Installers of small distribution cabinets need an automatic transfer switch for homes, shops and pumping stations that have a mains supply and a backup supply. It feeds one single-phase load. When the normal supply fails, the switch must move the load to the backup unattended, and move it back when the normal supply returns. A person must also be able to select either supply, or neither, by hand. The two supplies must never be joined, even if a contact has welded. The switch itself protects the load against overload and short circuit. It shows locally, and signals to a remote panel, which supply is selected.

It hangs upright in a dry, closed cabinet at -5 to 40 °C. Supplies enter from above and the load leaves below. Untrained people may open the door.

We expect to sell 50,000 a year. The maker is a general low-voltage switchgear firm with press, moulding, machining, joining, electronics and assembly shops. Platers, spring makers, toolmakers and component distributors are within reach.

| Target | Limit |
|---|---|
| Room, width x height x depth | 170 x 150 x 130 mm |
| Mass | 1.5 kg at most |
| Panel fixing | four M6 bolts, 132 wide x 122 high; width may be 3 mm out |
| Supply and load | 220 V, 50 Hz, 63 A continuous |
| Cables | up to 25 mm² |
| Protection | IEC 60898-1 type C: holds 1.13, trips at 1.45 times rating; instantaneous at 315 to 630 A |
| Fault current | 4.5 kA |
| Heat at 63 A | 25 W at most |
| Full transfer | under 3 s |
| Hand torque | under 2 N m |
| Duty | 3,000 transfers |
| Touch protection | IP20 |
| Factory cost | 18 US dollars at most |

The designer's answer:

## What the brief really loads

Three cases set the design: 63 A flowing for years, a 4.5 kA fault, and a contact that has welded when the load must move. The last rules out an interlock that exists only in the wiring. Hand operation must obey the same interlock as automatic operation.

## Two protected switches, one drive

| Arrangement | Result at the limits |
|---|---|
| Changeover contacts without protection | Fails the overload and short-circuit requirement |
| Two contactors and two breakers, each two modules wide | 4 x 35.6 = 142 mm, leaving 28 mm for control and hand drive; coils draw holding power |
| Two breakers, a motor each | Second motor and a separate interlock; works against the 18 dollar limit |
| **Two breakers, one motor between them** | One cam closes, opens and interlocks |

I take the last. Each breaker has two 17.8 mm poles, so line and neutral open together. The breakers stand 71 mm apart, and a 50 mm motor fits between them.

Putting the motor in front would fail: the yokes already reach 86 mm from the panel, and a 46 mm motor brings that to 132 mm before any handle. Above the breakers it would block the supply cables.

Bought breakers would save tooling, but offer no fixing for the drive's pivots. At 200,000 poles a year our own moulds are justified.

## A cam that cannot select both

Motor shaft, hexagonal sleeve, cam and handle turn as one, 90° each way from off. A peg 24 mm from the shaft lifts one breaker's drive pin by 19.4 mm. That swings both toggles about 11° past dead centre, and the springs finish the stroke.

Opposite the peg stands a half-round wall. In the middle position its flat stops both pins with the toggles upright, 28° short of dead centre, so neither can latch on. At either end the round face bars the unused breaker.

On the way back the flat pushes the pin over centre and the contacts snap open. If a contact is welded, the carrier's hook holds the linkage, the pin stands in the wall's path, and transfer stalls. That is the safe failure, but the link and the drive pin are still too weak for it.

## Motor, hand and stops

Half a turn at 15 rpm takes 2.0 s; 10 rpm would use the whole 3 s. I estimate 0.28 N m to turn a pair of toggles. At the end of lift the pin's lever is 12.5 mm, so the shaft needs at most 0.28 x 24 / 12.5 = 0.54 N m. The motor gives 0.8 N m.

A worm gear would hold position, but would need a clutch for hand use. Spur gears can be driven backwards, so I use those and let the rotor's cogging hold the setting.

Two bracket tabs stop the cam. A 2 N m hand load puts about 66 N on one tab. With a 16 mm lever and a section modulus of 16 mm³, the stress is 66 MPa. The bend below is weaker: the same load twists its 8 x 1.5 mm strip with 1,060 N mm, about 200 MPa in shear, where DC01 yields at 160 MPa or less. The tabs need a wider or ribbed root before release. Limit switches sit on the board carried by the same bracket, so they can be set before the housing goes on.

## Carrying 63 A and breaking 4.5 kA

The thinnest conductor is the 3.2 mm trip coil: 63 A / 8.0 mm² = 7.8 A/mm². The bimetal is 1.2 x 11.5 mm and heated over 31 mm. Its resistance is 0.35 µΩm x 31 mm / 13.8 mm² = 0.79 mΩ, or 3.1 W per live pole. A screw in its tip sets the overload trip. The 2.5-turn coil gives 790 ampere-turns at 315 A and drives a plunger at the latch. A bar trips the neighbouring pole.

The contacts part through 19° at 18.4 mm radius, about 6 mm. Eight further degrees of carrier travel compress the contact spring to 25 N, which gives 25 x 8.1 / 18.4 = 11 N at the silver tip. The fixed contact is a hairpin, whose field drives the arc into eleven steel plates.

## Simple sensing to meet the cost

A processor board could measure voltage and delay each transfer. The cost limit favours two relays held in by the normal supply. Their coils do the sensing. Neither the relays nor their circuit are in the model yet. The motor supply comes from whichever source is to be selected.

## What each piece is made from

| Pieces | Material and process | What this asks of the shape |
|---|---|---|
| Base, bracket, yokes, terminal cages, magnet frames | DC01 steel, stamped | holes clear of bends |
| Housing | PC-ABS V0, moulded | draft; top and bottom openings in line with slides |
| Handle | ABS V0, moulded | hollow grip and cored rim |
| Cam | acetal, moulded | cored peg; low friction for repeated transfers |
| Pole cases and covers, carriers, pawls, latches, toggles, coil tubes, bars, pivot plates | PA6-GF30 V0, moulded | no undercuts |
| Straps, contacts | copper, stamped | flat faces for joining |
| Contact tips | AgSnO2, pressed and sintered | plain tablet |
| Arc runners and plates | DC01 steel, stamped, nickel plated | constant thickness |
| Bimetals | bimetal strip, stamped | one slight bend |
| Terminal screws, plungers, magnet cores, drive pins | C10C steel, cold headed | no undercuts |
| Shaft sleeve | 11SMnPb30 hexagon bar, sawn, turned and drilled | constant outside section |
| Coils, springs, links | enamelled copper, spring steel and 304 stainless wire, wound or bent | round bends |
| Controller | FR4 board, etched and soldered | gaps between mains tracks |
| Labels | polyester film, die cut | plain outlines |

A 0.8 mm steel housing of this shape has about 0.06 m² of surface and weighs 0.38 kg. Moulded at 2 mm it is near 0.14 kg. Steel would take the switch over 1.5 kg.

The base is 1.2 mm sheet with its middle raised 7.8 mm, which leaves room for screw heads behind. Its 10.6 x 6.6 mm slots accept M6 bolts from 127.4 to 136.6 mm apart.

I buy the gear motor, a rocker that disconnects it for hand use, limit switches, lamps, signal connector, braid, pins and fasteners.

## Building from the poles outwards

1. Join the current-carrying groups, lay them with the mechanism in each case, and close the covers.
2. Join the poles with the trip bar and rivets, add tie bar, yoke and pivot plates, then calibrate each pole.
3. Fit motor, sleeve and bracket to the base, then the controller.
4. Slide the breakers sideways under the base's claws and connect the sensing wires.
5. Drop on the cam and set the limit switches.
6. Lower the housing, screw it from behind, and fit handle, labels, rocker and plug.

## Check against the brief

| Target | Verdict |
|---|---|
| Room | Met: about 152 x 135 x 117 mm of 170 x 150 x 130 mm, including handle and plug |
| Mass | Met: 1.33 kg calculated, of 1.5 kg, which leaves 0.17 kg for the relays and output link |
| Panel fixing | Met over the whole 129 to 135 mm width range |
| 220 V, 63 A continuous | To be tested for temperature rise at 40 °C |
| 25 mm² cable | Met for one cable: clamp opening 10 x 7.9 mm, stranded conductor at most 6.6 mm thick; to be tested with an output link in the same clamp |
| Type C protection | To be tested, pole by pole, also at -5 and 40 °C |
| 4.5 kA | To be tested |
| Heat | To be tested; estimate 20 W |
| Transfer | Met by calculation: 2.0 s end to end, which leaves 1 s of the 3 s for the relays |
| Hand torque | To be tested: 0.54 N m plus motor drag |
| Supplies never joined | Met by the cam's shape with sound contacts; missed with a welded one, as the motor can bend the link, and a forced handle the drive pin too; to be tested once both are cured |
| 3,000 transfers | To be tested |
| IP20 | To be tested with the standard finger |
| Cost | Not costed; one motor, relay sensing and shared pole parts serve it, but the sum must be held against 18 dollars before release |
| Unattended transfer, lamps, signals | Not shown: the relay circuit must be drawn, then tested |
| Either supply or neither by hand | Met by the cam: 90° to either side, or the middle |

Several weak spots remain, and a drive pin and link that bend can't stay:

- Relay coils give no adjustable voltage threshold or delay. The buyer must say whether a sagging supply counts as failed.
- The lamps and signals show the selected position, not whether that breaker has tripped.
- There is no brake beyond the motor's cogging, whose hold must be measured.
- With a contact welded, forcing the handle at 2 N m puts 2 / 0.012 = 167 N on the drive pin. Over 24 mm of free length that is about 640 MPa, enough to bend it. The link takes some 167 x 16 / 4.3 = 620 N from the same pull. Its 1.6 mm wire, with a section modulus of 0.40 mm³, stands 4.2 mm out of the carrier's hook: 620 x 4.2 / 0.40 = 6,500 MPa, or 2,600 MPa from the motor's 0.8 N m, so it bends either way. Before release pin and link must be made strong enough to stay straight, and the carrier's nylon hook and pivot pin must be proved to hold. The model still has the weak pin and link.
- The installer must link the two breakers' outputs below the switch to feed one load. The model has no such link: it must be added, or the buyer asked to provide it.
- Play may use half the contact overtravel, leaving about 8 N at the tip; the heat and fault tests must include such poles.
- With both supplies dead, only the handle can move the switch.
- The earth screw is behind the base, so its lead must be fitted before mounting.

design.py (build123d, millimetres) builds the pieces and their assembly, and ends with product, the parts list, where each made piece names the folder of its shop programs. Its other words: bodies: what moves as one, the first standing still; joins: how the copies of a body hold; joints: a tree, each at 0 in the pose drawn; stops: copies that meet at the end of a range; couples: gears, screws, belts and cables; followers: pushed along until they touch; springs: their two ends; order: each copy with the way it comes from, and how far; show: about six seconds of the product at work; stands: false if it is held, hung or bolted down; mounted: what a wall, door or bench holds; slings: cloth or cord fast to two bodies; yearly: how many are made in a year; spec: the ratings, loads, sizes and flows of such a product; tools: tool points with their payload; harnesses: wires and cables with their ends, holds and runs, cut to length. Part 1 of 2:

FILE: design.py
from math import acos, asin, atan2, cos, degrees, hypot, radians, sin, tan

from build123d import *

# Pieces are drawn on the panel: x to the right, y up, z out of it. WALL stands them upright.

DRAFT = 0.75  # of moulded walls
CUT = Mode.SUBTRACT
UP = (Align.CENTER, Align.CENTER, Align.MIN)
DOWN = (Align.CENTER, Align.CENTER, Align.MAX)


def turned(point, angle, about=(0, 0)):
    """A point of a piece that is turned by angle and has its origin at about."""
    c, s = cos(radians(angle)), sin(radians(angle))
    return about[0] + c * point[0] - s * point[1], about[1] + s * point[0] + c * point[1]


def bearing(a, b):
    return degrees(atan2(b[1] - a[1], b[0] - a[0]))


def span(a, b):
    return hypot(b[0] - a[0], b[1] - a[1])


def mirrored(half):
    """The whole outline from its right half, listed upward."""
    return half + [(-x, *rest) for x, *rest in reversed(half)]


# Base
BASE_W, BASE_H, BASE_T, BASE_R = 150, 134, 1.2, 3
DECK, DECK_H = 9, 108  # the raised middle
SLOT, SLOT_PITCH = (10.6, 6.6), (132, 122)  # M6 panel bolts
BASE_PATH = mirrored([((DECK_H - BASE_T) / 2, DECK - BASE_T / 2), ((DECK_H - BASE_T) / 2, BASE_T / 2), (BASE_H / 2, BASE_T / 2)])
BASE_PATH = BASE_PATH[3:] + BASE_PATH[:3]
M3_CLEAR, M5_CLEAR, PILOT = 3.4, 5.5, 2.4  # screw holes
M3_COLLAR, M5_COLLAR, M3_WASHER, M4_WASHER, M5_WASHER = 1.3, 1.6, 0.4, 0.5, 0.6  # tapped collars and serrated washers
EARTH, EARTH_TIE, EARTH_Z, TIE_HOLE, TIE_PITCH = (0, 29), (-64, -1), 5.2, 4, 9  # M5 earth screw behind the deck, and the tie of its lead
CLAW_W, CLAW_ROOT, CLAW_END, CLAW_RISE, PIP_D, PIP_H, PIP_U = 9, 12, 17.6, 2.8, 4, 0.7, 30  # lanced claws and half-sheared pips hold the breakers
CLAW_L = CLAW_END - CLAW_ROOT + CLAW_RISE * (2**0.5 - 1)

# Housing
FACE, FACE_SIZE, FACE_Y, SKIN = 96, (69, 111.5), -3.25, 2
BAY_X, BAY_Y = 53.3, -1  # middle of a breaker
SHOULDER, SHOULDER_SIZE = 60, (148, 84.4)
COVER, COVER_SIZE, COVER_SKIN, COVER_LIP = 93, (151.4, 48), 1.5, 78
NOTCH, NOTCH_W, NOTCH_Y = 89, 32, -49.5
AXIS_Y, HUB_D = -8, 17  # handle and motor
GROOVE_CORNER, GROOVE_PITCH, GROOVE_END, GROOVE_W, GROOVE_DEEP, GROOVE_FLANK = 27, 3.7, 28.3, 2, 0.7, 45
ROCKER_Y, ROCKER_CUT, ROCKER_DEEP = 31.7, (19.2, 13), 19.5
LAMPS, LAMP_HOLE = [(-20.5, 39), (20.5, 39), (-25, -52.7), (25, -52.7)], 3.3
LEGEND, LEGEND_Y = (12.4, 4.5), -48
FACE_LABEL, FACE_LABEL_Y, SIDE_LABEL, GRIP_LABEL, FILM = (64, 25), 36.3, (26.5, 16.5), (10, 38), 0.2
LABEL_SINK = 0.3
WIRE_WINDOW, VENT, VENT_V = (14, 14), (10, 2.5), 6
POSTS = [(x, y) for x in (-32.4, 32.4) for y in (-47, 46)]  # screw posts

# Handle
DISC_R, DISC_LOW, RIM_TOP, RIM_W, DISH = 26, 96.8, 104, 4, 99
GRIP_TOP, GRIP_W, GRIP_L, GRIP_LOW, GRIP_HEEL, SEAT = 117, 18.4, 41, 108, 27.5, 112.5
THROW = 90  # to each side

# Breaker pole, drawn from its side: x up the panel, y out of it, z across the pole
POLE, POLE_H, POLE_SHOULDER, NOSE_H, NOSE, POLE_SKIN = 17.8, 80, 49.3, 45, 67, 1.3  # modular device sizes
RAIL_W, RAIL_DEEP, RAIL_LIP = 35.4, 5.5, (2.5, 1.4)  # recess of the 35 mm rail; its lips slide under the claws of the base
ROOM = POLE / 2 - POLE_SKIN
RIVETS, RIVET_HOLE, NOSE_SCREWS = [(-20.8, 11), (31, 8)], 2.85, [(-18.7, 62), (18.7, 62)]
NOSE_PILOT, NOSE_CLEAR, NOSE_SEAT = 2.5, 3.2, 1.5  # the screws from both sides bite in the slotted case, and clamp the other three halves to it
BOSS_R, SPIGOT_R, SPIGOT_L = 3.4, 2.45, 3.5  # spigots locate the cover, and lengthen the creepage to rivets and screws
TERMINAL, PARTITION = 31, 24.5
STRAP_TOP, STRAP_T, STRAP_W, STRAP_END, PAD_W = 30.4, 2, 8, 38, 14.4
STRAP_MID = STRAP_TOP - STRAP_T / 2
CAGE_W, CAGE_L, CAGE_T, CAGE_R, CAGE_FLOOR = 14, 10, 2, 1, 20.5  # 25 mm2 conductors and comb pins
CAGE_LIFT = STRAP_TOP - STRAP_T - CAGE_FLOOR
SCREW_D, SCREW_PITCH, SCREW_L, HEAD_D, HEAD_H, HEAD_R, HEAD_SLOT, CROSS_DEEP = 5, 0.8, 14, 8, 3.4, 1.5, (1.1, 1.2), 2.4
WIRE_V = CAGE_FLOOR + CAGE_LIFT / 2
CAGE_SIDE, CAGE_ROOF = (CAGE_W - CAGE_T) / 2, STRAP_TOP + 0.3 + CAGE_T / 2
CAGE_PATH = [(3.8, CAGE_ROOF), (-CAGE_SIDE, CAGE_ROOF), (-CAGE_SIDE, CAGE_FLOOR - CAGE_T / 2), (CAGE_SIDE, CAGE_FLOOR - CAGE_T / 2),
             (CAGE_SIDE, CAGE_ROOF + CAGE_T + 0.02), (-5, CAGE_ROOF + CAGE_T + 0.02)]
CROSS = [turned(p, a) for a in (0, 90, 180, 270) for p in ((2.4, -0.55), (2.4, 0.55), (1.2, 0.55), (0.55, 1.2))]  # straight-walled recess

# Thermal trip and arc chute
LEG_U, LEG_FOOT, LEG_TOP, LEG_EDGE, LEG_GRIP = 23.3, 7.5, 24.5, ROOM - 0.1, 0.04  # the edges of the line strap's leg are pressed into case and cover
LINE_PATH = [(STRAP_END, STRAP_MID), (LEG_U, STRAP_MID), (LEG_U, LEG_FOOT)]
BIMETAL_T, BIMETAL_W, BIMETAL_LEAN, BIMETAL_L, HEATED = 1.2, 11.5, 3.5, 45, 31  # TB 1435; the current heats it from its root to the braid
BIMETAL_ROOT = (LEG_U - (STRAP_T + BIMETAL_T) / 2, 13)
BIMETAL_PATH = [(BIMETAL_ROOT[0], LEG_FOOT), BIMETAL_ROOT, turned((0, BIMETAL_L), BIMETAL_LEAN, BIMETAL_ROOT)]
SET_SCREW_UP, SET_SCREW_OUT, SET_SCREW_TIP, KEY_HOLE = 42.6, 2.8, 1.5, 1.4  # the M2 screw in its tip meets only the nylon latch; set, then sealed with lacquer
RUNNER_T, RUNNER_END, TAP_U, TAP_HOLE = 1, -15, 9, 1.4
RUNNER_U, RUNNER_V = BIMETAL_ROOT[0] - (BIMETAL_T + RUNNER_T) / 2, RAIL_DEEP + POLE_SKIN + RUNNER_T / 2
RUNNER_PATH = [(RUNNER_END, RUNNER_V), (0, RUNNER_V), (14.5, 28.5), (RUNNER_U, BIMETAL_ROOT[1]), (RUNNER_U, LEG_FOOT)]
PLATE_T, PLATE_L, PLATE_U, PLATES = 0.8, 12, -9, 11
PLATE_V = [9.1 + 1.8 * n for n in range(PLATES)]
ARC_PLATE = mirrored([(1, 0, 0.8), (4.5, PLATE_L / 2, 0.5), (ROOM - 0.1, PLATE_L / 2, 0.5), (ROOM - 0.1, -PLATE_L / 2, 0.5)])

# Magnetic trip and fixed contact
COIL_U, COIL_V, COIL_WIRE, COIL_R, COIL_PITCH, COIL_TURNS = -17.5, 39.6, 3.2, 5.5, 3.4, 2.5
FRAME_T, FRAME_W, FRAME_BACK, FRAME_FRONT, FRAME_TOP = 1, 2 * ROOM - 0.4, -20.4, -6.1, 47.5
FRAME_PATH = [(FRAME_BACK, 33.5), (FRAME_BACK, FRAME_TOP), (FRAME_FRONT, FRAME_TOP), (FRAME_FRONT, 33.5)]
TUBE_D, TUBE_BORE, TUBE_L, TUBE_LIP = 7.6, 5.6, 19, 0.9
CORE_D, CORE_L, CORE_CUP, CORE_WEB, CORE_BORE = TUBE_BORE + 0.05, 7, 3.2, 1.2, 2.4  # knurled outside; the spring lies in its cup
PLUNGER_R, PLUNGER_L, STEM_D, STROKE = TUBE_BORE / 2 - 0.1, 23.3, 2.2, 3.7  # the stroke is the magnet's air gap: 1.5 of it unlatch, the last 0.6 hammer the contact open
PLUNGER_HEAD = TUBE_L - CORE_L - STROKE
PLUNGER = [(0, 0), (PLUNGER_R - 0.3, 0), (PLUNGER_R, 0.3), (PLUNGER_R, PLUNGER_HEAD), (STEM_D / 2, PLUNGER_HEAD), (STEM_D / 2, PLUNGER_L - 0.2),
           (STEM_D / 2 - 0.2, PLUNGER_L), (0, PLUNGER_L)]
LOAD_STRAP = [(-STRAP_END, -STRAP_W / 2, 1), (-PARTITION + 0.3, -STRAP_W / 2), (-PARTITION + 0.3, -PAD_W / 2, 1), (COIL_U + 2.5, -PAD_W / 2, 1)]
LOAD_STRAP += [(x, -y, *r) for x, y, *r in reversed(LOAD_STRAP)]
TIP, TIP_FACE, TIP_V, FIXED_T = (4, 5, 1), 3, 32.1, 1.5
FIXED_U, FIXED_V, LOOP_U, LOOP_V = TIP_FACE - TIP[2] - FIXED_T / 2, STRAP_TOP - FIXED_T / 2, -4.2, 36.1
# The current reaches the tip round a hairpin, whose field blows the arc down the horn into the plates
FIXED_PATH = [(-12.2, FIXED_V), (LOOP_U, FIXED_V), (LOOP_U, LOOP_V), (FIXED_U, LOOP_V), (FIXED_U, 29.1), (-1.5, 26.8)]

# Toggle linkage; carrier, pawl, latch and moving contact are drawn about PIVOT, upright when closed
TOGGLE, DRUM_R, DRUM_W, LEVER_T, LEVER_R, TRUNNION = (-9, 63), 6.2, 10, 2.4, 11.6, 4
OFF, ON, PAST_CENTRE = 36, -42, 14  # toggle angles; it is drawn at OFF, where the carrier lands on its stop
RESET, WIPE, TRIP = 4, 8, 8.5  # its spring takes it RESET further, which lets the pawl rise clear of the latch; overtravel of the contact; turn of the latch
PIVOT, PIVOT_D, CRANK, LINK_D, LINK_Z, LINK_LEGS = (5, 50.5), 2, 4.3, 1.6, 6.5, (9.5, 6)
EYE, LOST = (1.5, 7.5), 8  # the link's end lies here on the carrier's track, and LOST degrees further back it pulls on the hook
PAWL, PAWL_T, PAWL_HUB, BEAK, BITE = (1.3, 10.3), 2.6, 1.85, 7.5, 0.75  # the link pushes the pawl 2.8 from its pin; the beak lies BITE deep on the latch's prop
PAWL_TILT, PAWL_SWING = bearing((0, 0), PAWL) - 90, [-6, 42]  # risen, and tripped
PAWL_PEG, PAWL_PEG_R, PAWL_PIN = turned((-1.3, -6.5), PAWL_TILT, PAWL), 0.8, (-5.7, 4.3)  # its pin is shut in by two blind holes
PROP_R = (hypot(*PAWL) ** 2 - BEAK**2) ** 0.5  # so the beak presses straight at the latch's pivot
PROP_ANGLE = bearing((0, 0), PAWL) + degrees(atan2(BEAK, PROP_R))
EYE_ON, EYE_R = turned(EYE, 0, PIVOT), hypot(*EYE)
CRANK_ANGLE = bearing(TOGGLE, EYE_ON) - PAST_CENTRE - ON  # on the toggle
LINK = span(turned((CRANK, 0), CRANK_ANGLE + ON, TOGGLE), EYE_ON)
CRANK_OFF = turned((CRANK, 0), CRANK_ANGLE + OFF, TOGGLE)
REACH = span(PIVOT, CRANK_OFF)
OPEN = bearing(PIVOT, CRANK_OFF) - degrees(acos((EYE_R**2 + REACH**2 - LINK**2) / (2 * EYE_R * REACH))) - bearing((0, 0), EYE)
EYE_OFF = turned(EYE, OPEN, PIVOT)
LAYER, SLAB, HUB_R, HUB_END = 2.4, 2, 2.2, 6.4  # carrier and latch lie LAYER to each side of the middle
PLAY = 0.15  # of a pin in a moulded eye
PEG, PEG_R = (9, -4.1), 1.3
TRIP_BAR, SOCKET_R, SOCKET_BORE, SOCKET_Z, BAR_D, BAR_END = (-7.5, 1.5), 2.7, 3, (-2, ROOM - 0.3), 3.6, 2.5
TAIL, CARRIER_EDGE, TAIL_GAP, TAIL_SLANT, PADDLE = PEG[1] + PEG_R, -3.8, 0.3, 22, (-5.8, -4.6, -12, -8)
SPRING_P, SPRING_Q = 8.1, 0
ARM_T, ARM_BACK, ARM_WELD = 2, 2.4, (-4.2, -7.7)
ARM = [(-3.6, 3.6, 3), (-3.6, -2.5, 2), (-2.7, -5, 2), (-2.7, -15.1, 1), (-5.3, -18.2, 2.5), (-1.3, -23, 1), (0.7, -22.5, 1), (ARM_BACK, ARM_WELD[1] - 0.3, 3),
       (ARM_BACK, TAIL, 0.8), (10.3, TAIL, 0.8), (10.3, SPRING_Q, 0.3), (SPRING_P + 1, SPRING_Q), (SPRING_P + 1, SPRING_Q + 1.6, 0.5),
       (SPRING_P - 1, SPRING_Q + 1.6, 0.5), (SPRING_P - 1, SPRING_Q), (3.4, SPRING_Q), (3.4, 3.6, 2)]
# Coil springs: wire, outside, active coils, free and fitted length
CONTACT_SPRING, OPENING_SPRING, PLUNGER_SPRING = (0.7, 4.4, 4, 8, 7), (0.5, 4, 10, 15, 12.5), (0.3, 3, 10, 12.3, STROKE + CORE_L - CORE_WEB)
OPENING_TOP, OPENING_Z = (14.5, 48), -5.2
HAIR_D, HAIR_R, HAIR_PITCH, HAIR_LEGS, HAIR_Z, HAIR_FREE = 0.3, 2.55, 0.45, (9, 6), 4.8, 70  # one torsion spring on the latch's hub resets both latch and pawl
HAIR_IN, HAIR_OUT = (bearing((0, 0), at) + way * degrees(asin((HAIR_R - HAIR_D / 2 - r + 0.03) / hypot(*at))) for at, r, way in ((TRIP_BAR, SOCKET_R, -1), (PAWL_PEG, PAWL_PEG_R, 1)))
HAIR_TURNS = 4 + (HAIR_OUT - HAIR_IN - 180) / 360
RETURN_D, RETURN_R, RETURN_TURNS, RETURN_LEGS, RETURN_Z, RETURN_FREE, RETURN_PEG = 0.4, 2.4, 3.75, (5.8, 5), -7.3, -55, 0.8  # another takes the toggle right back to off
BRAID_T, BRAID_W, BRAID_Z, BRAID_LOW = 2.2, 7.6, 1.6, 38  # 10 mm2 of copper fill 60 % of it

# Yoke and drive
YOKE_T, YOKE_R, YOKE_TOP, YOKE_SKIRT, YOKE_GAP, YOKE_L, YOKE_EYE, YOKE_RELIEF = 1.2, 0.6, 14, 9.7, 5, 29, 4.2, 1.3
TIE_L, TIE_LOW = 33, 9.2
YOKE_ARM, YOKE_FLAT = POLE + 0.15 + YOKE_T / 2, YOKE_GAP - 2 * YOKE_R
YOKE_ARMS = [(-YOKE_ARM, -YOKE_EYE), (-YOKE_ARM, YOKE_TOP - YOKE_T / 2), (YOKE_ARM, YOKE_TOP - YOKE_T / 2), (YOKE_ARM, -YOKE_EYE)]
YOKE_CHANNEL = [(-(YOKE_GAP + YOKE_T) / 2, YOKE_SKIRT), (-(YOKE_GAP + YOKE_T) / 2, YOKE_TOP - YOKE_T / 2),
                ((YOKE_GAP + YOKE_T) / 2, YOKE_TOP - YOKE_T / 2), ((YOKE_GAP + YOKE_T) / 2, YOKE_SKIRT)]
CHEEK_T, CHEEK_GAP, STUB = 3.2, YOKE_T + 0.3, 4  # pivot plates
PIN_D, PIN_L, PIN_X = 4, 38, 12
PIN_R = YOKE_TOP + PIN_D / 2
PIN_OFF = BAY_Y + turned((0, PIN_R), OFF, TOGGLE)[0] - AXIS_Y
LOCK_R = hypot(PIN_X, PIN_OFF) - PIN_D / 2
CAM_ARM, CAM_PEG, BLADE_T, BLADE_IN, BLADE_OUT = 24, 6, 3, 20, 31.3
LIFTED = degrees(asin((AXIS_Y + CAM_PEG + PIN_D / 2 - BAY_Y - TOGGLE[0]) / PIN_R))  # the peg takes the toggle well over centre, but not to its stop
CAM_TOP, CAM_PLATE, LOCK_LOW, BLADE_LOW = 93.2, 90.8, 81.6, 77.8
HEX, SLEEVE_LOW, SLEEVE_TOP, SLEEVE_TAP, SHAFT_D, SHAFT_TOP, CROSS_Z, CROSS_D = 12, 66.5, 110, 11, 7, 80, 70.5, 2.5
MOTOR_D, MOTOR_L, MOTOR_BOSS, MOTOR_HOLES = 50, 46, 12, [turned((19, 0), a) for a in (45, 135, 225, 315)]
BRACKET_T, BRACKET_TOP, LEG_Y, LEG_W, FOOT_Y = 1.5, 65, 28, 36, 43
BRACKET_PATH = mirrored([(LEG_Y, BRACKET_TOP - BRACKET_T / 2), (LEG_Y, DECK + BRACKET_T / 2), (FOOT_Y, DECK + BRACKET_T / 2)])
BRACKET_PATH = BRACKET_PATH[3:] + BRACKET_PATH[:3]
STOP_Y, STOP_TOP, WAIST = (BLADE_T / 2, 9.5), 81, 27  # two tabs stop the cam's blade, so the limit switches are set before the housing goes on
STOP_PATH = mirrored([(BLADE_OUT - BRACKET_T / 2, BRACKET_TOP - BRACKET_T / 2), (BLADE_OUT - BRACKET_T / 2, STOP_TOP)])
STOP_PATH = STOP_PATH[2:] + STOP_PATH[:2]
BRACKET_DECK = [(LEG_W / 2, -25.5), (31, -25.5, 2), (31, -2, 1), (WAIST, -2), (WAIST, 13), (31, 13, 1), (31, 41.5, 2), (22, 41.5, 2), (22, 23.5, 1.5),
                (LEG_W / 2, 23.5, 1.5), (LEG_W / 2, 25.5)]
BRACKET_FEET = [(x, y) for x in (-11, 11) for y in (-37, 37)]
MOTOR_FACE = BRACKET_TOP - BRACKET_T
BASE_HOLES = [(M3_CLEAR, POSTS + [(x, y + AXIS_Y) for x, y in BRACKET_FEET]), (M5_CLEAR, [EARTH]),
              (TIE_HOLE, [(EARTH_TIE[0], EARTH_TIE[1] + side * TIE_PITCH / 2) for side in (-1, 1)])]
PIPS = [(side * (BAY_X - POLE - 0.1 - PIP_D / 2), BAY_Y + u) for side in (-1, 1) for u in (-PIP_U, PIP_U)]

# Controller
SPACER, BOARD_T, BOARD_EYE = 8, 1.6, 20
BOARD_TOP = BRACKET_TOP + SPACER + BOARD_T
BOARD = mirrored([(27.8, -56, 1), (27.8, -41, 1), (31, -38, 1), (31, AXIS_Y - 2, 1), (29.3, AXIS_Y, 1), (29.3, AXIS_Y + 11, 1), (31, AXIS_Y + 13, 1), (31, 37, 1),
                  (27.8, 40, 1), (27.8, 49.5, 1)])
BOARD_SCREWS = [(x, y) for x in (-26.5, 26.5) for y in (-29, 29)]
BOARD_WINDOW = (20, 8)
LIMIT_X, LIMIT_Y = 19.5, AXIS_Y + 9.5
LIMIT_PINS, LIMIT_PIN_Y, LIMIT_HOLE = (-8, 0.7, 8), 4.5, 1.2  # common, open, closed
LIMIT_HINGE, LIMIT_LEVER, LIMIT_FREE, LIMIT_OVER = (-7.5, -8.65, 3.2), (14.5, 0.3, 3.6), 19, 5  # it switches when the lever lies level; bent to do so 0.75 before the stop
LAMP_LEADS = (-1.27, 1.27)
TAP_PADS, MOTOR_PADS, ROCKER_PADS = [(26, 41.6), (26, 36.4)], [(x, -41.5) for x in (-16, -10.5, -5)], [(x, -41.5) for x in (6, 0.5)]
SIGNAL_X, SIGNAL_Y, SIGNAL_HOLE, HEADER_Y = [7.5 * (n - 1.5) for n in range(4)], -47.4, 1.4, -57  # pluggable terminal, pitch 7.5
PLUG_W, PLUG_END, PLUG_SCREW_Y = 29, -68, -62.2  # the plug's shoulder seats on the header


def outline(points):
    """A face from its corners; a third number rounds that corner."""
    if sum(a[0] * b[1] - b[0] * a[1] for a, b in zip(points, points[1:] + points[:1])) < 0:
        points = points[::-1]
    with BuildSketch() as face:
        Polygon(*[p[:2] for p in points], align=None)
        for x, y, *radius in points:
            if radius:
                fillet(face.vertices().sort_by_distance((x, y, 0))[0], radius[0])
    return face.sketch


def rect(x0, x1, y0, y1, *r):
    return [(x0, y0, *r), (x1, y0, *r), (x1, y1, *r), (x0, y1, *r)]


def prism(face, start, end, taper=DRAFT):
    """A face or outline extruded from z = start to end, and drafted toward end."""
    with BuildPart() as body:
        extrude(outline(face) if isinstance(face, list) else face, abs(end - start), dir=(0, 0, 1))
        if taper:
            draft(body.faces() - body.faces().filter_by(Plane.XY), Plane.XY, taper)
    return (body.part.mirror(Plane.XY) if end < start else body.part).moved(Pos(0, 0, start))


def block(size, centre, low, high, r=0):
    """A drafted block that has size at its top."""
    grow = (high - low) * tan(radians(DRAFT))
    w, h = size[0] / 2 + grow, size[1] / 2 + grow
    return prism(rect(centre[0] - w, centre[0] + w, centre[1] - h, centre[1] + h, *([r + grow] if r else [])), low, high)


def post(at, r, start, end, taper=DRAFT):
    """A drafted round with radius r at start."""
    with BuildSketch() as face:
        with Locations(at):
            Circle(r)
    return prism(face.sketch, start, end, taper)


def strip(path, t, r, width, plane=Plane.XY):
    """Sheet bent along its middle line, with inside radius r."""
    with BuildPart() as sheet:
        with BuildSketch(plane):
            with BuildLine():
                FilletPolyline(*path, radius=r + t / 2)
            trace(line_width=t)
        extrude(amount=width / 2, both=True)
    return sheet.part


def lathe(profile):
    with BuildPart() as body:
        with BuildSketch(Plane.XZ):
            add(outline(profile))
        revolve(axis=Axis.Z)
    return body.part


def sleeve(outside, bore, length):
    return lathe(rect(bore / 2, outside / 2, 0, length))


def wound(d, r, pitch, turns, legs, left=False):
    """Wire wound about z from the +x side, with a straight leg at each end."""
    with BuildPart() as wire:
        with BuildLine() as path:
            coil = Helix(pitch, pitch * turns, r, lefthand=left)
            first, last = ((coil % end).project_to_plane(Plane.XY).normalized() for end in (0, 1))
            lead = Line(coil @ 0 - first * legs[0], coil @ 0)
            Line(coil @ 1, coil @ 1 + last * legs[1])
        with BuildSketch(Plane(lead @ 0, z_dir=lead % 0)):
            Circle(d / 2)
        sweep(path=path.wire(), is_frenet=True)
    return wire.part


def make_base():
    mitre = BASE_T / 2 * tan(radians(22.5))
    claw = [(CLAW_ROOT - mitre, DECK), (CLAW_ROOT + CLAW_RISE - mitre, DECK + CLAW_RISE), (CLAW_END, DECK + CLAW_RISE), (CLAW_END, DECK + CLAW_RISE - BASE_T),
            (CLAW_ROOT + CLAW_RISE + mitre, DECK + CLAW_RISE - BASE_T), (CLAW_ROOT + mitre, DECK - BASE_T), (CLAW_ROOT - mitre, DECK - BASE_T)]
    with BuildPart() as base:
        add(strip(BASE_PATH, BASE_T, BASE_T, BASE_W, Plane.YZ))
        add(prism(rect(-BASE_W / 2, BASE_W / 2, -BASE_H / 2, BASE_H / 2, BASE_R), 0, DECK, 0), mode=Mode.INTERSECT)
        with BuildSketch():
            with GridLocations(*SLOT_PITCH, 2, 2):
                SlotOverall(*SLOT)
            for d, places in BASE_HOLES:
                with Locations(*places):
                    Circle(d / 2)
        extrude(amount=DECK, mode=CUT)
        for profile, mode in (rect(CLAW_ROOT, CLAW_ROOT + CLAW_L, 0, DECK), CUT), (claw, Mode.ADD):
            with BuildSketch(*[Plane((x, BAY_Y), x_dir=(0, side, 0), z_dir=(side, 0, 0)) for x in (-BAY_X, BAY_X) for side in (-1, 1)]):
                add(outline(profile))
            extrude(amount=CLAW_W / 2, both=True, mode=mode)
        with Locations(*[(*at, DECK - BASE_T) for at in PIPS]):
            Cylinder(PIP_D / 2, BASE_T + PIP_H, align=UP)
            Cylinder(PIP_D / 2, PIP_H, align=UP, mode=CUT)
    return base.part


def housing_outside():
    with BuildPart() as body:
        add(block(FACE_SIZE, (0, FACE_Y), DECK, FACE, 3))
        fillet(body.edges().group_by(Axis.Z)[-1], 1.5)
        for size, low, high in (SHOULDER_SIZE, DECK, SHOULDER), (COVER_SIZE, DECK + POLE_SHOULDER, COVER):
            wing = block(size, (0, BAY_Y), low, high, 1)
            add(wing.fillet(0.8, wing.edges().group_by(Axis.Z)[-1]))
        with Locations(*[(x, BAY_Y + y, SHOULDER) for x in POLE_X for y in (-TERMINAL, TERMINAL)]):
            Cone(5, 4.6, 0.8, align=UP)  # collars round the terminal screws
        add(prism(rect(-NOTCH_W / 2, NOTCH_W / 2, NOTCH_Y - 15, NOTCH_Y, 1.5), FACE, NOTCH, 5), mode=CUT)
        with BuildSketch(mode=Mode.PRIVATE) as grooves:
            for step in range(-4, 5):  # diagonal grooves in the four corners round the handle
                x, y = GROOVE_CORNER - GROOVE_PITCH * max(step, 0), GROOVE_CORNER + GROOVE_PITCH * min(step, 0)
                along, across = turned((x, y), -45)
                inner = (GROOVE_END**2 - across**2) ** 0.5
                for corner in 45, 135, 225, 315:
                    with Locations(turned(((along + inner) / 2, across), corner, (0, AXIS_Y))):
                        SlotCenterToCenter(along - inner, GROOVE_W, rotation=corner)
        add([prism(groove, FACE, FACE - GROOVE_DEEP, GROOVE_FLANK) for groove in grooves.faces()], mode=CUT)
        with BuildSketch(Plane.XY.offset(FACE)):
            with Locations((0, FACE_LABEL_Y)):
                RectangleRounded(FACE_LABEL[0] + 0.6, FACE_LABEL[1] + 0.6, 0.8)
            with Locations(*[(x, LEGEND_Y) for x, _ in LAMPS[2:]]):
                Rectangle(*LEGEND)
        extrude(amount=-LABEL_SINK, mode=CUT)
    return body.part


def housing_rooms():
    """The hollow behind the face, the two breaker bays and their open ends."""
    ceiling = DECK + POLE_SHOULDER + 0.2
    with BuildPart() as rooms:
        add(block((FACE_SIZE[0] - 2 * SKIN, FACE_SIZE[1] - 2 * SKIN), (0, FACE_Y), DECK, FACE - SKIN, 1))
        add(prism(rect(-NOTCH_W / 2 - SKIN, NOTCH_W / 2 + SKIN, NOTCH_Y - 15, NOTCH_Y + SKIN, 3), FACE, NOTCH - SKIN, 5), mode=CUT)
        add(block((COVER_SIZE[0] - 2 * COVER_SKIN, COVER_SIZE[1] - 2 * COVER_SKIN), (0, BAY_Y), DECK, COVER - COVER_SKIN))
        add(block((2 * BAY_X, POLE_H + 0.7), (0, BAY_Y), DECK, ceiling - 12))
        for side in -1, 1:
            add(block((2 * POLE + 0.6, POLE_H + 0.4), (side * BAY_X, BAY_Y), DECK, ceiling))
            add(block((8, COVER_SIZE[1] + 1.4), (side * SHOULDER_SIZE[0] / 2, BAY_Y), DECK, ceiling))
            add(block((6, COVER_SIZE[1] - 2 * COVER_SKIN + 2 * (COVER - COVER_SKIN - COVER_LIP) * tan(radians(DRAFT))),
                      (side * SHOULDER_SIZE[0] / 2, BAY_Y), DECK, COVER_LIP))
        for at in POSTS:
            add(post(at, 4, FACE - SKIN, DECK), mode=CUT)
            if at[1] > 0:  # the upper posts are webbed into their corners
                add(prism(rect(at[0] - 3, at[0] + 3, at[1], at[1] + 10), FACE - SKIN, DECK), mode=CUT)
    return rooms.part


def housing_windows(side):
    """Wire windows and vents of the upper (1) or lower (-1) wall, and the signal plug's window."""
    with BuildPart() as windows:
        for x in POLE_X:
            for (w, h), v in (WIRE_WINDOW, WIRE_V), (VENT, VENT_V):
                with Locations((x, BAY_Y + side * (POLE_H / 2 + 15), DECK + v)):
                    Box(w, 30, h)
        if side < 0:
            add(prism(rect(-PLUG_W / 2 - 0.3, PLUG_W / 2 + 0.3, PLUG_END, HEADER_Y + 0.3), BOARD_TOP - 0.3, NOTCH + 0.3, 0))
    return windows.part


def make_housing():
    with BuildPart() as housing:
        add(housing_outside())
        add([housing_rooms(), housing_windows(1), housing_windows(-1)], mode=CUT)
        with BuildSketch(Plane.XY.offset(FACE - SKIN)):
            with Locations((0, AXIS_Y)):
                Circle(HUB_D / 2 + 0.5)
            with Locations((0, ROCKER_Y)):
                Rectangle(*ROCKER_CUT)
            with Locations(*LAMPS):
                Circle(LAMP_HOLE / 2)
        extrude(amount=SKIN, mode=CUT)
        with Locations(*[(x, BAY_Y + y, SHOULDER) for x in POLE_X for y in (-TERMINAL, TERMINAL)]):
            Cylinder(3.8, 4, mode=CUT)
        add([post(at, PILOT / 2, DECK, DECK + 10) for at in POSTS], mode=CUT)
    return housing.part


def grip_plan(inset):
    """The grip bar with its flared head, drawn inset from the disc's rim."""
    half = GRIP_W / 2 + 0.5 - inset
    with BuildSketch() as plan:
        add(outline(mirrored([(half, inset - GRIP_L - 0.5, 3.5 - inset), (half, 17 + inset / 2, 2), (half + 10, 28 + inset / 2)])))
        with BuildSketch(mode=Mode.INTERSECT):
            Circle(DISC_R - inset)
            with Locations((0, -GRIP_L / 2)):
                Rectangle(GRIP_W + 2, GRIP_L + 2)
        fillet(plan.vertices().group_by(Axis.Y)[-1], 1.5)
    return plan.sketch


def handle_outside():
    with BuildPart() as body:
        add(lathe([(0, DISC_LOW), (DISC_R + 0.2, DISC_LOW), (DISC_R, RIM_TOP, 1.9), (DISC_R - RIM_W, RIM_TOP, 1.9), (DISC_R - RIM_W - 0.4, DISH, 1), (0, DISH)]))
        grip = prism(grip_plan(0), DISC_LOW, GRIP_TOP, 1)
        add(grip.fillet(1, grip.edges().group_by(Axis.Z)[-1]))
        with BuildSketch(Plane.XY.offset(GRIP_TOP)):
            SlotOverall(GRIP_LABEL[1] + 0.4, GRIP_LABEL[0] + 0.4, rotation=90)
        extrude(amount=-LABEL_SINK, mode=CUT)
        add(post((0, 0), 4.3, GRIP_TOP, SEAT), mode=CUT)  # the screw lies under the label
    return body.part


def handle_rooms():
    with BuildPart() as rooms:
        add(prism(grip_plan(SKIN), DISC_LOW, GRIP_TOP - SKIN - LABEL_SINK, 1))
        add(lathe([(DISC_R - 2.7, DISC_LOW), (DISC_R - 1.3, DISC_LOW), (DISC_R - 1.5, RIM_TOP - 2.5), (DISC_R - 2.5, RIM_TOP - 2.5)]))
        add(prism(rect(-GRIP_W, GRIP_W, -GRIP_HEEL - 0.1, SKIN - GRIP_HEEL), GRIP_TOP, DISC_LOW, 0.6), mode=CUT)  # heel
        add(prism(rect(-GRIP_W, GRIP_W, -GRIP_L - 5, -GRIP_HEEL + 0.1), DISC_LOW, GRIP_LOW, 1))  # finger room under the tail
    return rooms.part


def hexagon(across):
    with BuildSketch() as face:
        RegularPolygon(across / 2, 6, major_radius=False)
    return face.sketch


def make_handle():
    with BuildPart() as handle:
        add(handle_outside())
        add(handle_rooms(), mode=CUT)
        add(post((0, 0), HUB_D / 2 + 0.25, SEAT, CAM_TOP + 0.3))
        add(sleeve(HUB_D + 0.5, 8.6, GRIP_TOP - SKIN - SEAT).moved(Pos(0, 0, SEAT)))
        add(prism(hexagon(HEX + 0.4), CAM_TOP, SLEEVE_TOP, 0.55), mode=CUT)
        with Locations((0, 0, SEAT)):
            Cylinder(2.25, 3, align=DOWN, mode=CUT)
    return handle.part


def make_face_label():
    with BuildPart() as label:
        with BuildSketch():
            RectangleRounded(*FACE_LABEL, 0.5)
            with Locations(*[(x, y - FACE_LABEL_Y) for x, y in LAMPS[:2]]):
                Circle(LAMP_HOLE / 2, mode=CUT)
            with Locations((0, ROCKER_Y - FACE_LABEL_Y)):
                Rectangle(ROCKER_CUT[0] + 1.2, ROCKER_CUT[1] + 0.6, mode=CUT)
        extrude(amount=FILM)
    return label.part


def make_side_label():
    with BuildPart() as label:
        with BuildSketch():
            RectangleRounded(*SIDE_LABEL, 1.5)
        extrude(amount=FILM)
    return label.part


def make_grip_label():
    with BuildPart() as label:
        with BuildSketch():
            SlotOverall(GRIP_LABEL[1], GRIP_LABEL[0], rotation=90)
        extrude(amount=FILM)
    return label.part


def make_cam():
    """The peg closes a breaker. It is well out of the way when the locking wall's flat tips the toggle back, so the contacts snap open; the round face keeps them open."""
    with BuildPart() as cam:
        with BuildSketch(Plane.XY.offset(CAM_PLATE)):
            Circle(LOCK_R)
            with Locations((0, -CAM_ARM)):
                Circle(BLADE_OUT - CAM_ARM)
            flank = -degrees(asin((LOCK_R + CAM_ARM - BLADE_OUT) / CAM_ARM))
            add(outline(mirrored([turned((BLADE_OUT - CAM_ARM, 0), flank, (0, -CAM_ARM)), turned((LOCK_R, 0), flank)])))
        extrude(amount=CAM_TOP - CAM_PLATE)
        for inset, ends, mode in (0, (CAM_PLATE, LOCK_LOW), Mode.ADD), (SKIN, (LOCK_LOW, CAM_PLATE), CUT):
            with BuildSketch(mode=Mode.PRIVATE) as wall:
                Circle(LOCK_R - inset)
                add(outline(rect(-LOCK_R, LOCK_R, -LOCK_R, inset)), mode=CUT)
            add(prism(wall.sketch, *ends), mode=mode)
        add(post((0, 0), HUB_D / 2 + 0.5, CAM_PLATE, CROSS_Z + CROSS_D / 2))
        add(post((0, -CAM_ARM), CAM_PEG, CAM_PLATE, LOCK_LOW))
        root = BLADE_T / 2 + (CAM_PLATE - STOP_TOP) * tan(radians(DRAFT))
        add(prism(rect(-root, root, 0.2 - BLADE_OUT, -BLADE_IN), CAM_PLATE, BLADE_LOW))  # the blade works the limit switches and meets the stops
        add(post((0, -CAM_ARM), CAM_PEG - SKIN, CAM_TOP, LOCK_LOW + SKIN), mode=CUT)
        add(prism(hexagon(HEX + 0.45), CROSS_Z + CROSS_D / 2, CAM_TOP, 0.55), mode=CUT)
    return cam.part


def make_shaft_sleeve():
    with BuildPart() as shaft:
        add(prism(hexagon(HEX), SLEEVE_LOW, SLEEVE_TOP, 0))
        with Locations(Plane.XY.offset(SLEEVE_TOP)):
            Hole(2, SLEEVE_TAP)  # M4 for the handle
        with Locations((0, 0, SLEEVE_LOW)):
            Cylinder(SHAFT_D / 2, SHAFT_TOP + 1.5 - SLEEVE_LOW, align=UP, mode=CUT)
        with Locations((0, 0, CROSS_Z)):
            Cylinder(CROSS_D / 2, 2 * HEX, rotation=(90, 0, 0), mode=CUT)
    return shaft.part


def make_bracket():
    with BuildPart() as bracket:
        add(strip(BRACKET_PATH, BRACKET_T, BRACKET_T, LEG_W, Plane.YZ))
        add(prism(mirrored(BRACKET_DECK), MOTOR_FACE, BRACKET_TOP, 0))
        add(strip(STOP_PATH, BRACKET_T, BRACKET_T, STOP_Y[1] - STOP_Y[0], Plane.XZ.offset(-sum(STOP_Y) / 2)))
        for places, d, z, high, way in [([(EARTH[0], EARTH[1] - AXIS_Y)], 5, DECK + BRACKET_T, M5_COLLAR, UP), (BRACKET_FEET, 3, DECK + BRACKET_T, M3_COLLAR, UP),
                                        ([(x, y - AXIS_Y) for x, y in BOARD_SCREWS], 3, MOTOR_FACE, M3_COLLAR, DOWN)]:
            with Locations(*[(*at, z) for at in places]):
                Cylinder((d + BRACKET_T) / 2, high, align=way)
                Cylinder(d / 2, 3 * BRACKET_T, mode=CUT)  # tapped
        with BuildSketch():
            Circle(MOTOR_BOSS / 2 + 0.5)
            with Locations(*MOTOR_HOLES):
                Circle(M3_CLEAR / 2)
        extrude(amount=BRACKET_TOP, mode=CUT)
    return bracket.part


def make_controller():
    with BuildPart() as board:
        with BuildSketch():
            add(outline(BOARD))
            with Locations((0, AXIS_Y)):
                Circle(BOARD_EYE / 2, mode=CUT)
            with Locations((0, ROCKER_Y)):
                RectangleRounded(*BOARD_WINDOW, 2, mode=CUT)
            with Locations(*BOARD_SCREWS):
                Circle(1.6, mode=CUT)
            with Locations(*[(x, SIGNAL_Y) for x in SIGNAL_X]):
                Circle(SIGNAL_HOLE / 2, mode=CUT)
            with Locations(*[(s * (LIMIT_X + x), LIMIT_Y + LIMIT_PIN_Y) for s in (-1, 1) for x in LIMIT_PINS]):
                Circle(LIMIT_HOLE / 2, mode=CUT)
            with Locations(*[(x + lead, y) for x, y in LAMPS for lead in LAMP_LEADS]):
                Circle(0.45, mode=CUT)
        extrude(amount=BOARD_T)
    return board.part


def pole_outside():
    lip = RAIL_W / 2 - RAIL_LIP[0]
    with BuildSketch() as side:
        add(outline(mirrored([(RAIL_W / 2, RAIL_DEEP), (RAIL_W / 2, RAIL_LIP[1]), (lip, RAIL_LIP[1]), (lip, 0), (POLE_H / 2, 0, 1), (POLE_H / 2, POLE_SHOULDER, 0.5),
                              (NOSE_H / 2, POLE_SHOULDER), (NOSE_H / 2, NOSE, 1)])))
        with Locations(TOGGLE):
            Circle(DRUM_R + 0.2 + POLE_SKIN)
    with BuildPart() as body:
        add(prism(side.sketch, 0, POLE / 2))
        with Locations(*[(*at, POLE / 2) for at in RIVETS]):
            Cylinder(2.1, 0.5, align=DOWN, mode=CUT)
    return body.part


def pole_half(case, slotted):
    """Only the two walls between the poles are slotted for the trip bar."""
    inner, nose, back, low = POLE_H / 2 - POLE_SKIN, NOSE_H / 2 - POLE_SKIN, RAIL_DEEP + POLE_SKIN, CAGE_FLOOR - CAGE_T - 0.2
    roof, corner = POLE_SHOULDER - POLE_SKIN, (NOSE_SCREWS[1][0] - BOSS_R, NOSE_SCREWS[1][1] - BOSS_R)
    with BuildSketch() as chamber:
        add(outline(mirrored([(RAIL_W / 2 + POLE_SKIN, back), (RAIL_W / 2 + POLE_SKIN, POLE_SKIN), (inner, POLE_SKIN), (inner, low - POLE_SKIN),
                              (PARTITION, low - POLE_SKIN), (PARTITION, roof), (nose, roof), (nose, corner[1]), (*corner, 3), (corner[0], NOSE - POLE_SKIN)])))
        with Locations(TOGGLE):
            Circle(DRUM_R + 0.2)
    with BuildPart() as half:
        add(pole_outside())
        add(prism(chamber.sketch, 0, ROOM), mode=CUT)
        for side in -1, 1:
            u, seat = side * TERMINAL, STRAP_TOP + SCREW_L
            for pocket, depth in [(rect(u - CAGE_L / 2 - 0.2, u + CAGE_L / 2 + 0.2, low, seat - POLE_SKIN), CAGE_W / 2 + 0.2),
                                  (rect(u - CAGE_L / 2 - 0.2, u + CAGE_L / 2 + 0.2, seat - 0.05, roof), CAGE_W / 2 + 0.2),
                                  (rect(side * (PARTITION - 1), side * (STRAP_END + 0.2), STRAP_TOP - STRAP_T - 0.15, STRAP_TOP + 0.1), STRAP_W / 2 + 0.1),
                                  (rect(u, side * POLE_H, CAGE_FLOOR, STRAP_TOP - STRAP_T), CAGE_W / 2 - CAGE_T),  # wire mouth
                                  (rect(side * (inner - 1), side * POLE_H, VENT_V - VENT[1] / 2, VENT_V + VENT[1] / 2), VENT[0] / 2)]:
                add(prism(pocket, 0, depth), mode=CUT)
            for d, v in (SCREW_D + 0.3, seat), (HEAD_D - 1, POLE_SHOULDER):
                with Locations((u, v)):
                    Cylinder(d / 2, 4, rotation=(90, 0, 0), mode=CUT)
        add(prism(rect(PARTITION - 1, TERMINAL, STRAP_TOP - 2 * STRAP_T, STRAP_MID), 0, STRAP_W / 2 + 0.1), mode=CUT)  # room for the line strap's bend
        key = turned((2, SET_SCREW_UP), BIMETAL_LEAN, BIMETAL_ROOT)[1]  # the calibrating key comes in through the nose; the housing covers the hole
        add(prism(rect(nose - 1, NOSE_H, key - KEY_HOLE / 2, key + KEY_HOLE / 2), 0, LAYER + (SLAB + KEY_HOLE) / 2) if not case else
            prism(rect(nose + 0.1, NOSE_H / 2 - 0.1, key - KEY_HOLE / 2 + 0.1, key + KEY_HOLE / 2 - 0.1), 0, (KEY_HOLE - SLAB) / 2 - LAYER), mode=Mode.ADD if case else CUT)
        with Locations((TAP_U, back)):
            Cylinder(TAP_HOLE / 2, 4, rotation=(90, 0, 0), mode=CUT)  # the halves close round the tap wire
        add(prism([turned((x * (LEVER_T / 2 + 0.05), y), a, TOGGLE) for x, y, a in ((-1, 3, OFF + RESET), (1, 3, ON), (1, 15, ON), (-1, 15, OFF + RESET))],
                  0, DRUM_W / 2 + 0.2), mode=CUT)  # the toggle stops at the ends of this window
        front, behind = FRAME_FRONT + FRAME_T / 2 + 0.1, FRAME_BACK - FRAME_T / 2 - 0.1
        with BuildSketch(Plane.XY.offset(ROOM)):  # low ribs that seat the arc plates, the frame and the fixed contact
            for rib in [(PLATE_U - PLATE_L / 2 - POLE_SKIN, PLATE_U + PLATE_L / 2 + POLE_SKIN, back - 0.5, PLATE_V[-2] + 0.3),
                        (PLATE_U - PLATE_L / 2 - POLE_SKIN, PLATE_U + PLATE_L / 2 + 0.9, PLATE_V[-2], STRAP_TOP - STRAP_T - 0.05),
                        (FIXED_PATH[0][0], FRAME_FRONT, PLATE_V[-1] + 1, STRAP_TOP - FIXED_T - 0.1),
                        (front, front + POLE_SKIN, LOOP_V + 1, FRAME_TOP - 3), (LOOP_U + FIXED_T / 2 + 0.05, FIXED_U - FIXED_T / 2 - 0.05, TIP_V - 0.4, TIP_V + 1.4),
                        (behind - POLE_SKIN, behind, STRAP_TOP + 0.1, roof + 0.5), (behind - POLE_SKIN, FRAME_FRONT - 2, roof + 0.1, roof + 1.4)]:
                add(outline(rect(*rib)))
            with Locations(*[(PLATE_U, v) for v in PLATE_V]):
                Rectangle(PLATE_L + 0.2, PLATE_T + 0.1, mode=CUT)
        extrude(amount=-2.5)
        with BuildSketch(Plane.XY.offset(ROOM)):  # the groove that anchors the thermal trip
            with Locations((LEG_U, (LEG_FOOT + LEG_TOP) / 2)):
                Rectangle(STRAP_T + 2 * POLE_SKIN, LEG_TOP - LEG_FOOT + 2 * POLE_SKIN)
                Rectangle(STRAP_T - LEG_GRIP, LEG_TOP - LEG_FOOT - LEG_GRIP, mode=CUT)
        extrude(amount=-1.5)
        add(prism(rect(RUNNER_END - 1.6, RUNNER_END - 0.1, back - 0.5, back + 2), ROOM, 0))
        for at in RIVETS:
            add(post(at, BOSS_R + 0.1, ROOM, 0))
        add(post(PIVOT, HUB_R, ROOM, HUB_END + 0.1))
        for at in RIVETS + NOSE_SCREWS:
            if case:
                add(post(at, SPIGOT_R, 0, -SPIGOT_L))
            else:
                add(post(at, SPIGOT_R + 0.1, 0, SPIGOT_L + 0.2), mode=CUT)
            add(post(at, (RIVET_HOLE if at in RIVETS else NOSE_PILOT if case and slotted else NOSE_CLEAR) / 2, -SPIGOT_L, POLE / 2, 0.55), mode=CUT)
        if case:
            u, v, r = OPENING_TOP[0], OPENING_TOP[1] - OPENING_SPRING[4], OPENING_SPRING[1] / 2 + 0.1
            add(prism([(u - r - 1.2, v - 1.3), (u + r + 1.2, v - 1.3), (u + r + 1.2, v + 3), (u + r, v + 3), (u + r, v), (u - r, v), (u - r, v + 3),
                       (u - r - 1.2, v + 3)], ROOM, ROOM - 3, 0))
            add(prism([turned(p, OPEN, PIVOT) for p in rect(CARRIER_EDGE - 4.7, CARRIER_EDGE + 0.04, 7.2, 9.2)], ROOM, LAYER + 0.2))  # the open carrier rests here
            ledge = TOGGLE[1] + RETURN_R + RETURN_D / 2
            add(prism(rect(-corner[0] - 0.5, TOGGLE[0] - 4.9, ledge, NOSE - 0.5), ROOM, DRUM_W / 2 + 0.4, 0))  # and the toggle's spring here
        with BuildSketch():
            with Locations(TOGGLE):
                Circle((TRUNNION + PLAY) / 2)
            if slotted:
                with BuildLine(mode=Mode.PRIVATE) as swing:
                    CenterArc(PIVOT, hypot(*TRIP_BAR), bearing((0, 0), TRIP_BAR), OPEN + TRIP)
                SlotArc(swing.edge(), BAR_D + 1)
        extrude(amount=POLE / 2, mode=CUT)
        with Locations(PIVOT):
            Cylinder(PIVOT_D / 2 + 0.05, 8.1, align=UP, mode=CUT)
    return half.part

def make_pole_cover():
    return pole_half(False, False)


def make_slotted_pole_cover():
    return pole_half(False, True)


def make_pole_case():
    return pole_half(True, False).mirror(Plane.XY)


def make_slotted_pole_case():
    return pole_half(True, True).mirror(Plane.XY)


def make_toggle():
    with BuildSketch() as side:
        Circle(DRUM_R)
        add(outline(rect(-LEVER_T / 2, LEVER_T / 2, 0, LEVER_R)))
    with BuildSketch() as hollow:
        Circle(DRUM_R - 1.3)
        Circle(TRUNNION / 2 + 0.2, mode=CUT)
        for spoke, width in (CRANK_ANGLE, TRUNNION), (90, LEVER_T):
            Rectangle(DRUM_R, width, rotation=spoke, align=(Align.MIN, Align.CENTER), mode=CUT)
    with BuildPart() as toggle:
        add(prism(side.sketch, 0, DRUM_W / 2))
        add([prism(pocket, DRUM_W / 2, 1) for pocket in hollow.faces()], mode=CUT)
        add(post((0, 0), TRUNNION / 2, DRUM_W / 2, POLE / 2 - 0.1))
        mirror(about=Plane.XY)
        add(post(turned((-RETURN_R - RETURN_D / 2 - RETURN_PEG, 4), -OFF), RETURN_PEG, -DRUM_W / 2, RETURN_Z + 0.7))
        with Locations(turned((CRANK, 0), CRANK_ANGLE)):
            Cylinder((LINK_D + PLAY) / 2, DRUM_W, mode=CUT)
    return toggle.part


def make_link():
    with BuildPart() as link:
        with BuildLine():
            FilletPolyline((0, 0, LINK_Z - LINK_LEGS[0]), (0, 0, LINK_Z), (LINK, 0, LINK_Z), (LINK, 0, LINK_Z - LINK_LEGS[1]), radius=LINK_D)
        with BuildSketch(Plane.XY.offset(LINK_Z - LINK_LEGS[0])):
            Circle(LINK_D / 2)
        sweep()
    return link.part


def make_carrier():
    """Its track ends in a hook, so the link pulls it open, and a welded contact keeps the toggle from off and the cam from the other breaker."""
    shelf, rim = SPRING_Q + CONTACT_SPRING[4], SPRING_P + CONTACT_SPRING[1] / 2 + 0.1
    seat = turned((OPENING_TOP[0] - PIVOT[0], OPENING_TOP[1] - PIVOT[1]), -OPEN)
    back = [(rim + 1, shelf - 1.5), (rim + 1, shelf + 0.8), (SPRING_P, shelf + 2.4)]
    with BuildSketch() as track:
        Circle(EYE_R + 0.6)
        add(outline(rect(-2.4, 4.9, 4.4, 2 * EYE_R)), mode=Mode.INTERSECT)
        with BuildLine(mode=Mode.PRIVATE) as way:
            CenterArc((0, 0), EYE_R, 0, bearing((0, 0), EYE) + LOST)
        SlotArc(way.edge(), LINK_D, mode=CUT)
    with BuildPart() as carrier:
        add(prism([(PAWL[0] - 1, PAWL[1] + 3.2, 2.5), (CARRIER_EDGE, 9.2), (CARRIER_EDGE, -3.2, 2.5), (3.2, -3.2), turned((-2.2, 0), -OPEN, seat), turned((2.2, 0), -OPEN, seat),
                   (rim + 1, -5), *back], -LAYER, -LAYER - SLAB, 0))
        add(prism(track.sketch, -LAYER, LAYER - 0.1))
        add(prism([(SPRING_P - 1.7, shelf), (rim, shelf), (rim, shelf - 1.5), *back], -LAYER, LAYER - 0.6))  # seat of the contact spring
        add(post(PAWL, HUB_R, -LAYER, LINK_Z - LINK_LEGS[1] - 0.3))
        add(post((0, 0), HUB_R, -LAYER, -ARM_T / 2 - 0.1))
        add([post(at, HUB_R, -LAYER - SLAB, -HUB_END) for at in ((0, 0), PAWL)])
        add(post(PEG, PEG_R, -LAYER, LAYER + SLAB))  # the moving contact and the latch rest on it
        for part, low in (rect(-2.2, 2.2, 0, 2), -ROOM + 0.3), (rect(-0.8, 0.8, -1.4, 1), OPENING_Z - 0.8):  # seat and spigot of the opening spring
            add(prism([turned(p, -OPEN, seat) for p in part], -LAYER - SLAB, low, 0))
        Cylinder((PIVOT_D + PLAY) / 2, POLE, mode=CUT)
        with Locations((*PAWL, PAWL_PIN[0])):
            Cylinder((PIVOT_D - 0.02) / 2, POLE, align=UP, mode=CUT)  # the pawl's pin is pressed in
    return carrier.part


def make_pawl():
    """The link pushes square on its finger, and swings it aside like a door as soon as the latch's prop leaves the beak."""
    door = turned(EYE, -PAWL_TILT)[0] + LINK_D / 2
    beak = [turned((x, 0), PROP_ANGLE - 90 - PAWL_TILT) for x in (1.1 - BEAK, -BEAK)]
    arch = [(-1, -1.2), (-2.4, -1.8), (-4, -2.75), (-5.1, -3.6, 0.5), *beak, (-6.2, -4.2), (-6.9, -2.6), (-6.7, -0.3), (0, 2.8, 2.5)]  # its back holds the tripped latch aside
    finger = [(3.3, 1.2, 1), (3.6, -1.2, 2), (2.7, -6.9, 0.8), (0.6, -7.5), (-1.3, -7.3), (-1.3, -5.7), (0, -6.5), (door, -6.5, 0.7), (door, -1)]
    with BuildPart() as pawl:
        with BuildSketch(Plane.XY.offset(LAYER)):
            add(outline([(*turned(p, PAWL_TILT, PAWL), *p[2:]) for p in arch + finger]))
            with Locations(PAWL):
                Circle(PAWL_HUB)
        extrude(amount=PAWL_T)
        with Locations((*PAWL, PAWL_PIN[1] + 0.1)):
            Cylinder((PIVOT_D + PLAY) / 2, POLE, align=DOWN, mode=CUT)
        add(post(PAWL_PEG, PAWL_PEG_R + 0.02, LAYER, ROOM - 0.3))
    return pawl.part


def make_latch():
    """Its prop bears the pawl's beak. The bimetal's screw pushes its slanted tail; the plunger drives its paddle on against the moving contact."""
    screw = turned((-SET_SCREW_OUT - TAIL_GAP, SET_SCREW_UP + SET_SCREW_TIP / 2), BIMETAL_LEAN, (BIMETAL_ROOT[0] - PIVOT[0], BIMETAL_ROOT[1] - PIVOT[1]))
    tail = [turned(p, -TAIL_SLANT, screw) for p in ((0, -3), (0, 0.8), (-1, 0.8), (-1.6, -4))]
    with BuildPart() as latch:
        with BuildSketch(Plane.XY.offset(LAYER)):
            Circle(PROP_R)
            add(outline([(-2, 0), *[turned((r, 0), PROP_ANGLE - degrees(BITE / PROP_R)) for r in (PROP_R - 0.3, 2 * PROP_R)], (-2 * PROP_R, 0)]), mode=Mode.INTERSECT)
            add(outline([TRIP_BAR, (PADDLE[0], -4, 1), (PADDLE[0], PADDLE[2]), (-3.4, PADDLE[2], 1), (0, -1.3), (7, -1.3, 1), (8, TAIL, 0.4), (9.6, TAIL, 0.4), (9.2, 0), *tail,
                         (6.5, 0.8, 1), (0, 0.8)]))
            Circle(HUB_R + 0.3)
        extrude(amount=SLAB)
        add(prism(rect(*PADDLE), LAYER, -ARM_T / 2, 0))
        add(post((0, 0), HUB_R, LAYER, ARM_T / 2 + 0.1))
        add(post((0, 0), HUB_R, LAYER + SLAB, HUB_END))
        add([post(TRIP_BAR, SOCKET_R, LAYER, end) for end in SOCKET_Z])
        Cylinder((PIVOT_D + PLAY) / 2, POLE, mode=CUT)
        with Locations(TRIP_BAR):
            Cylinder(SOCKET_BORE / 2, POLE, mode=CUT)
    return latch.part


def make_moving_contact():
    with BuildPart() as arm:
        add(prism(ARM, -ARM_T / 2, ARM_T / 2, 0))
        Cylinder(PIVOT_D / 2 + 0.1, ARM_T, mode=CUT)
    return arm.part


def make_fixed_contact():
    return strip(FIXED_PATH, FIXED_T, 0.8 * FIXED_T, PAD_W)


def make_contact_tip():
    return prism(rect(-TIP[0] / 2, TIP[0] / 2, -TIP[1] / 2, TIP[1] / 2, 0.5), 0, TIP[2], 0)


def make_line_strap():
    with BuildPart() as strap:
        add(strip(LINE_PATH, STRAP_T, 0.8 * STRAP_T, STRAP_W))
        add(prism(rect(LEG_U - STRAP_T / 2, LEG_U + STRAP_T / 2, LEG_FOOT, LEG_TOP), -LEG_EDGE, LEG_EDGE, 0))
    return strap.part


def make_load_strap():
    return prism(LOAD_STRAP, 0, STRAP_T, 0)


def make_bimetal():
    with BuildPart() as bimetal:
        add(strip(BIMETAL_PATH, BIMETAL_T, 2 * BIMETAL_T, BIMETAL_W))
        with Locations(SET_SCREW):
            Cylinder(1, 2 * BIMETAL_T, mode=CUT)  # M2
    return bimetal.part


def make_arc_runner():
    return strip(RUNNER_PATH, RUNNER_T, RUNNER_T, STRAP_W)
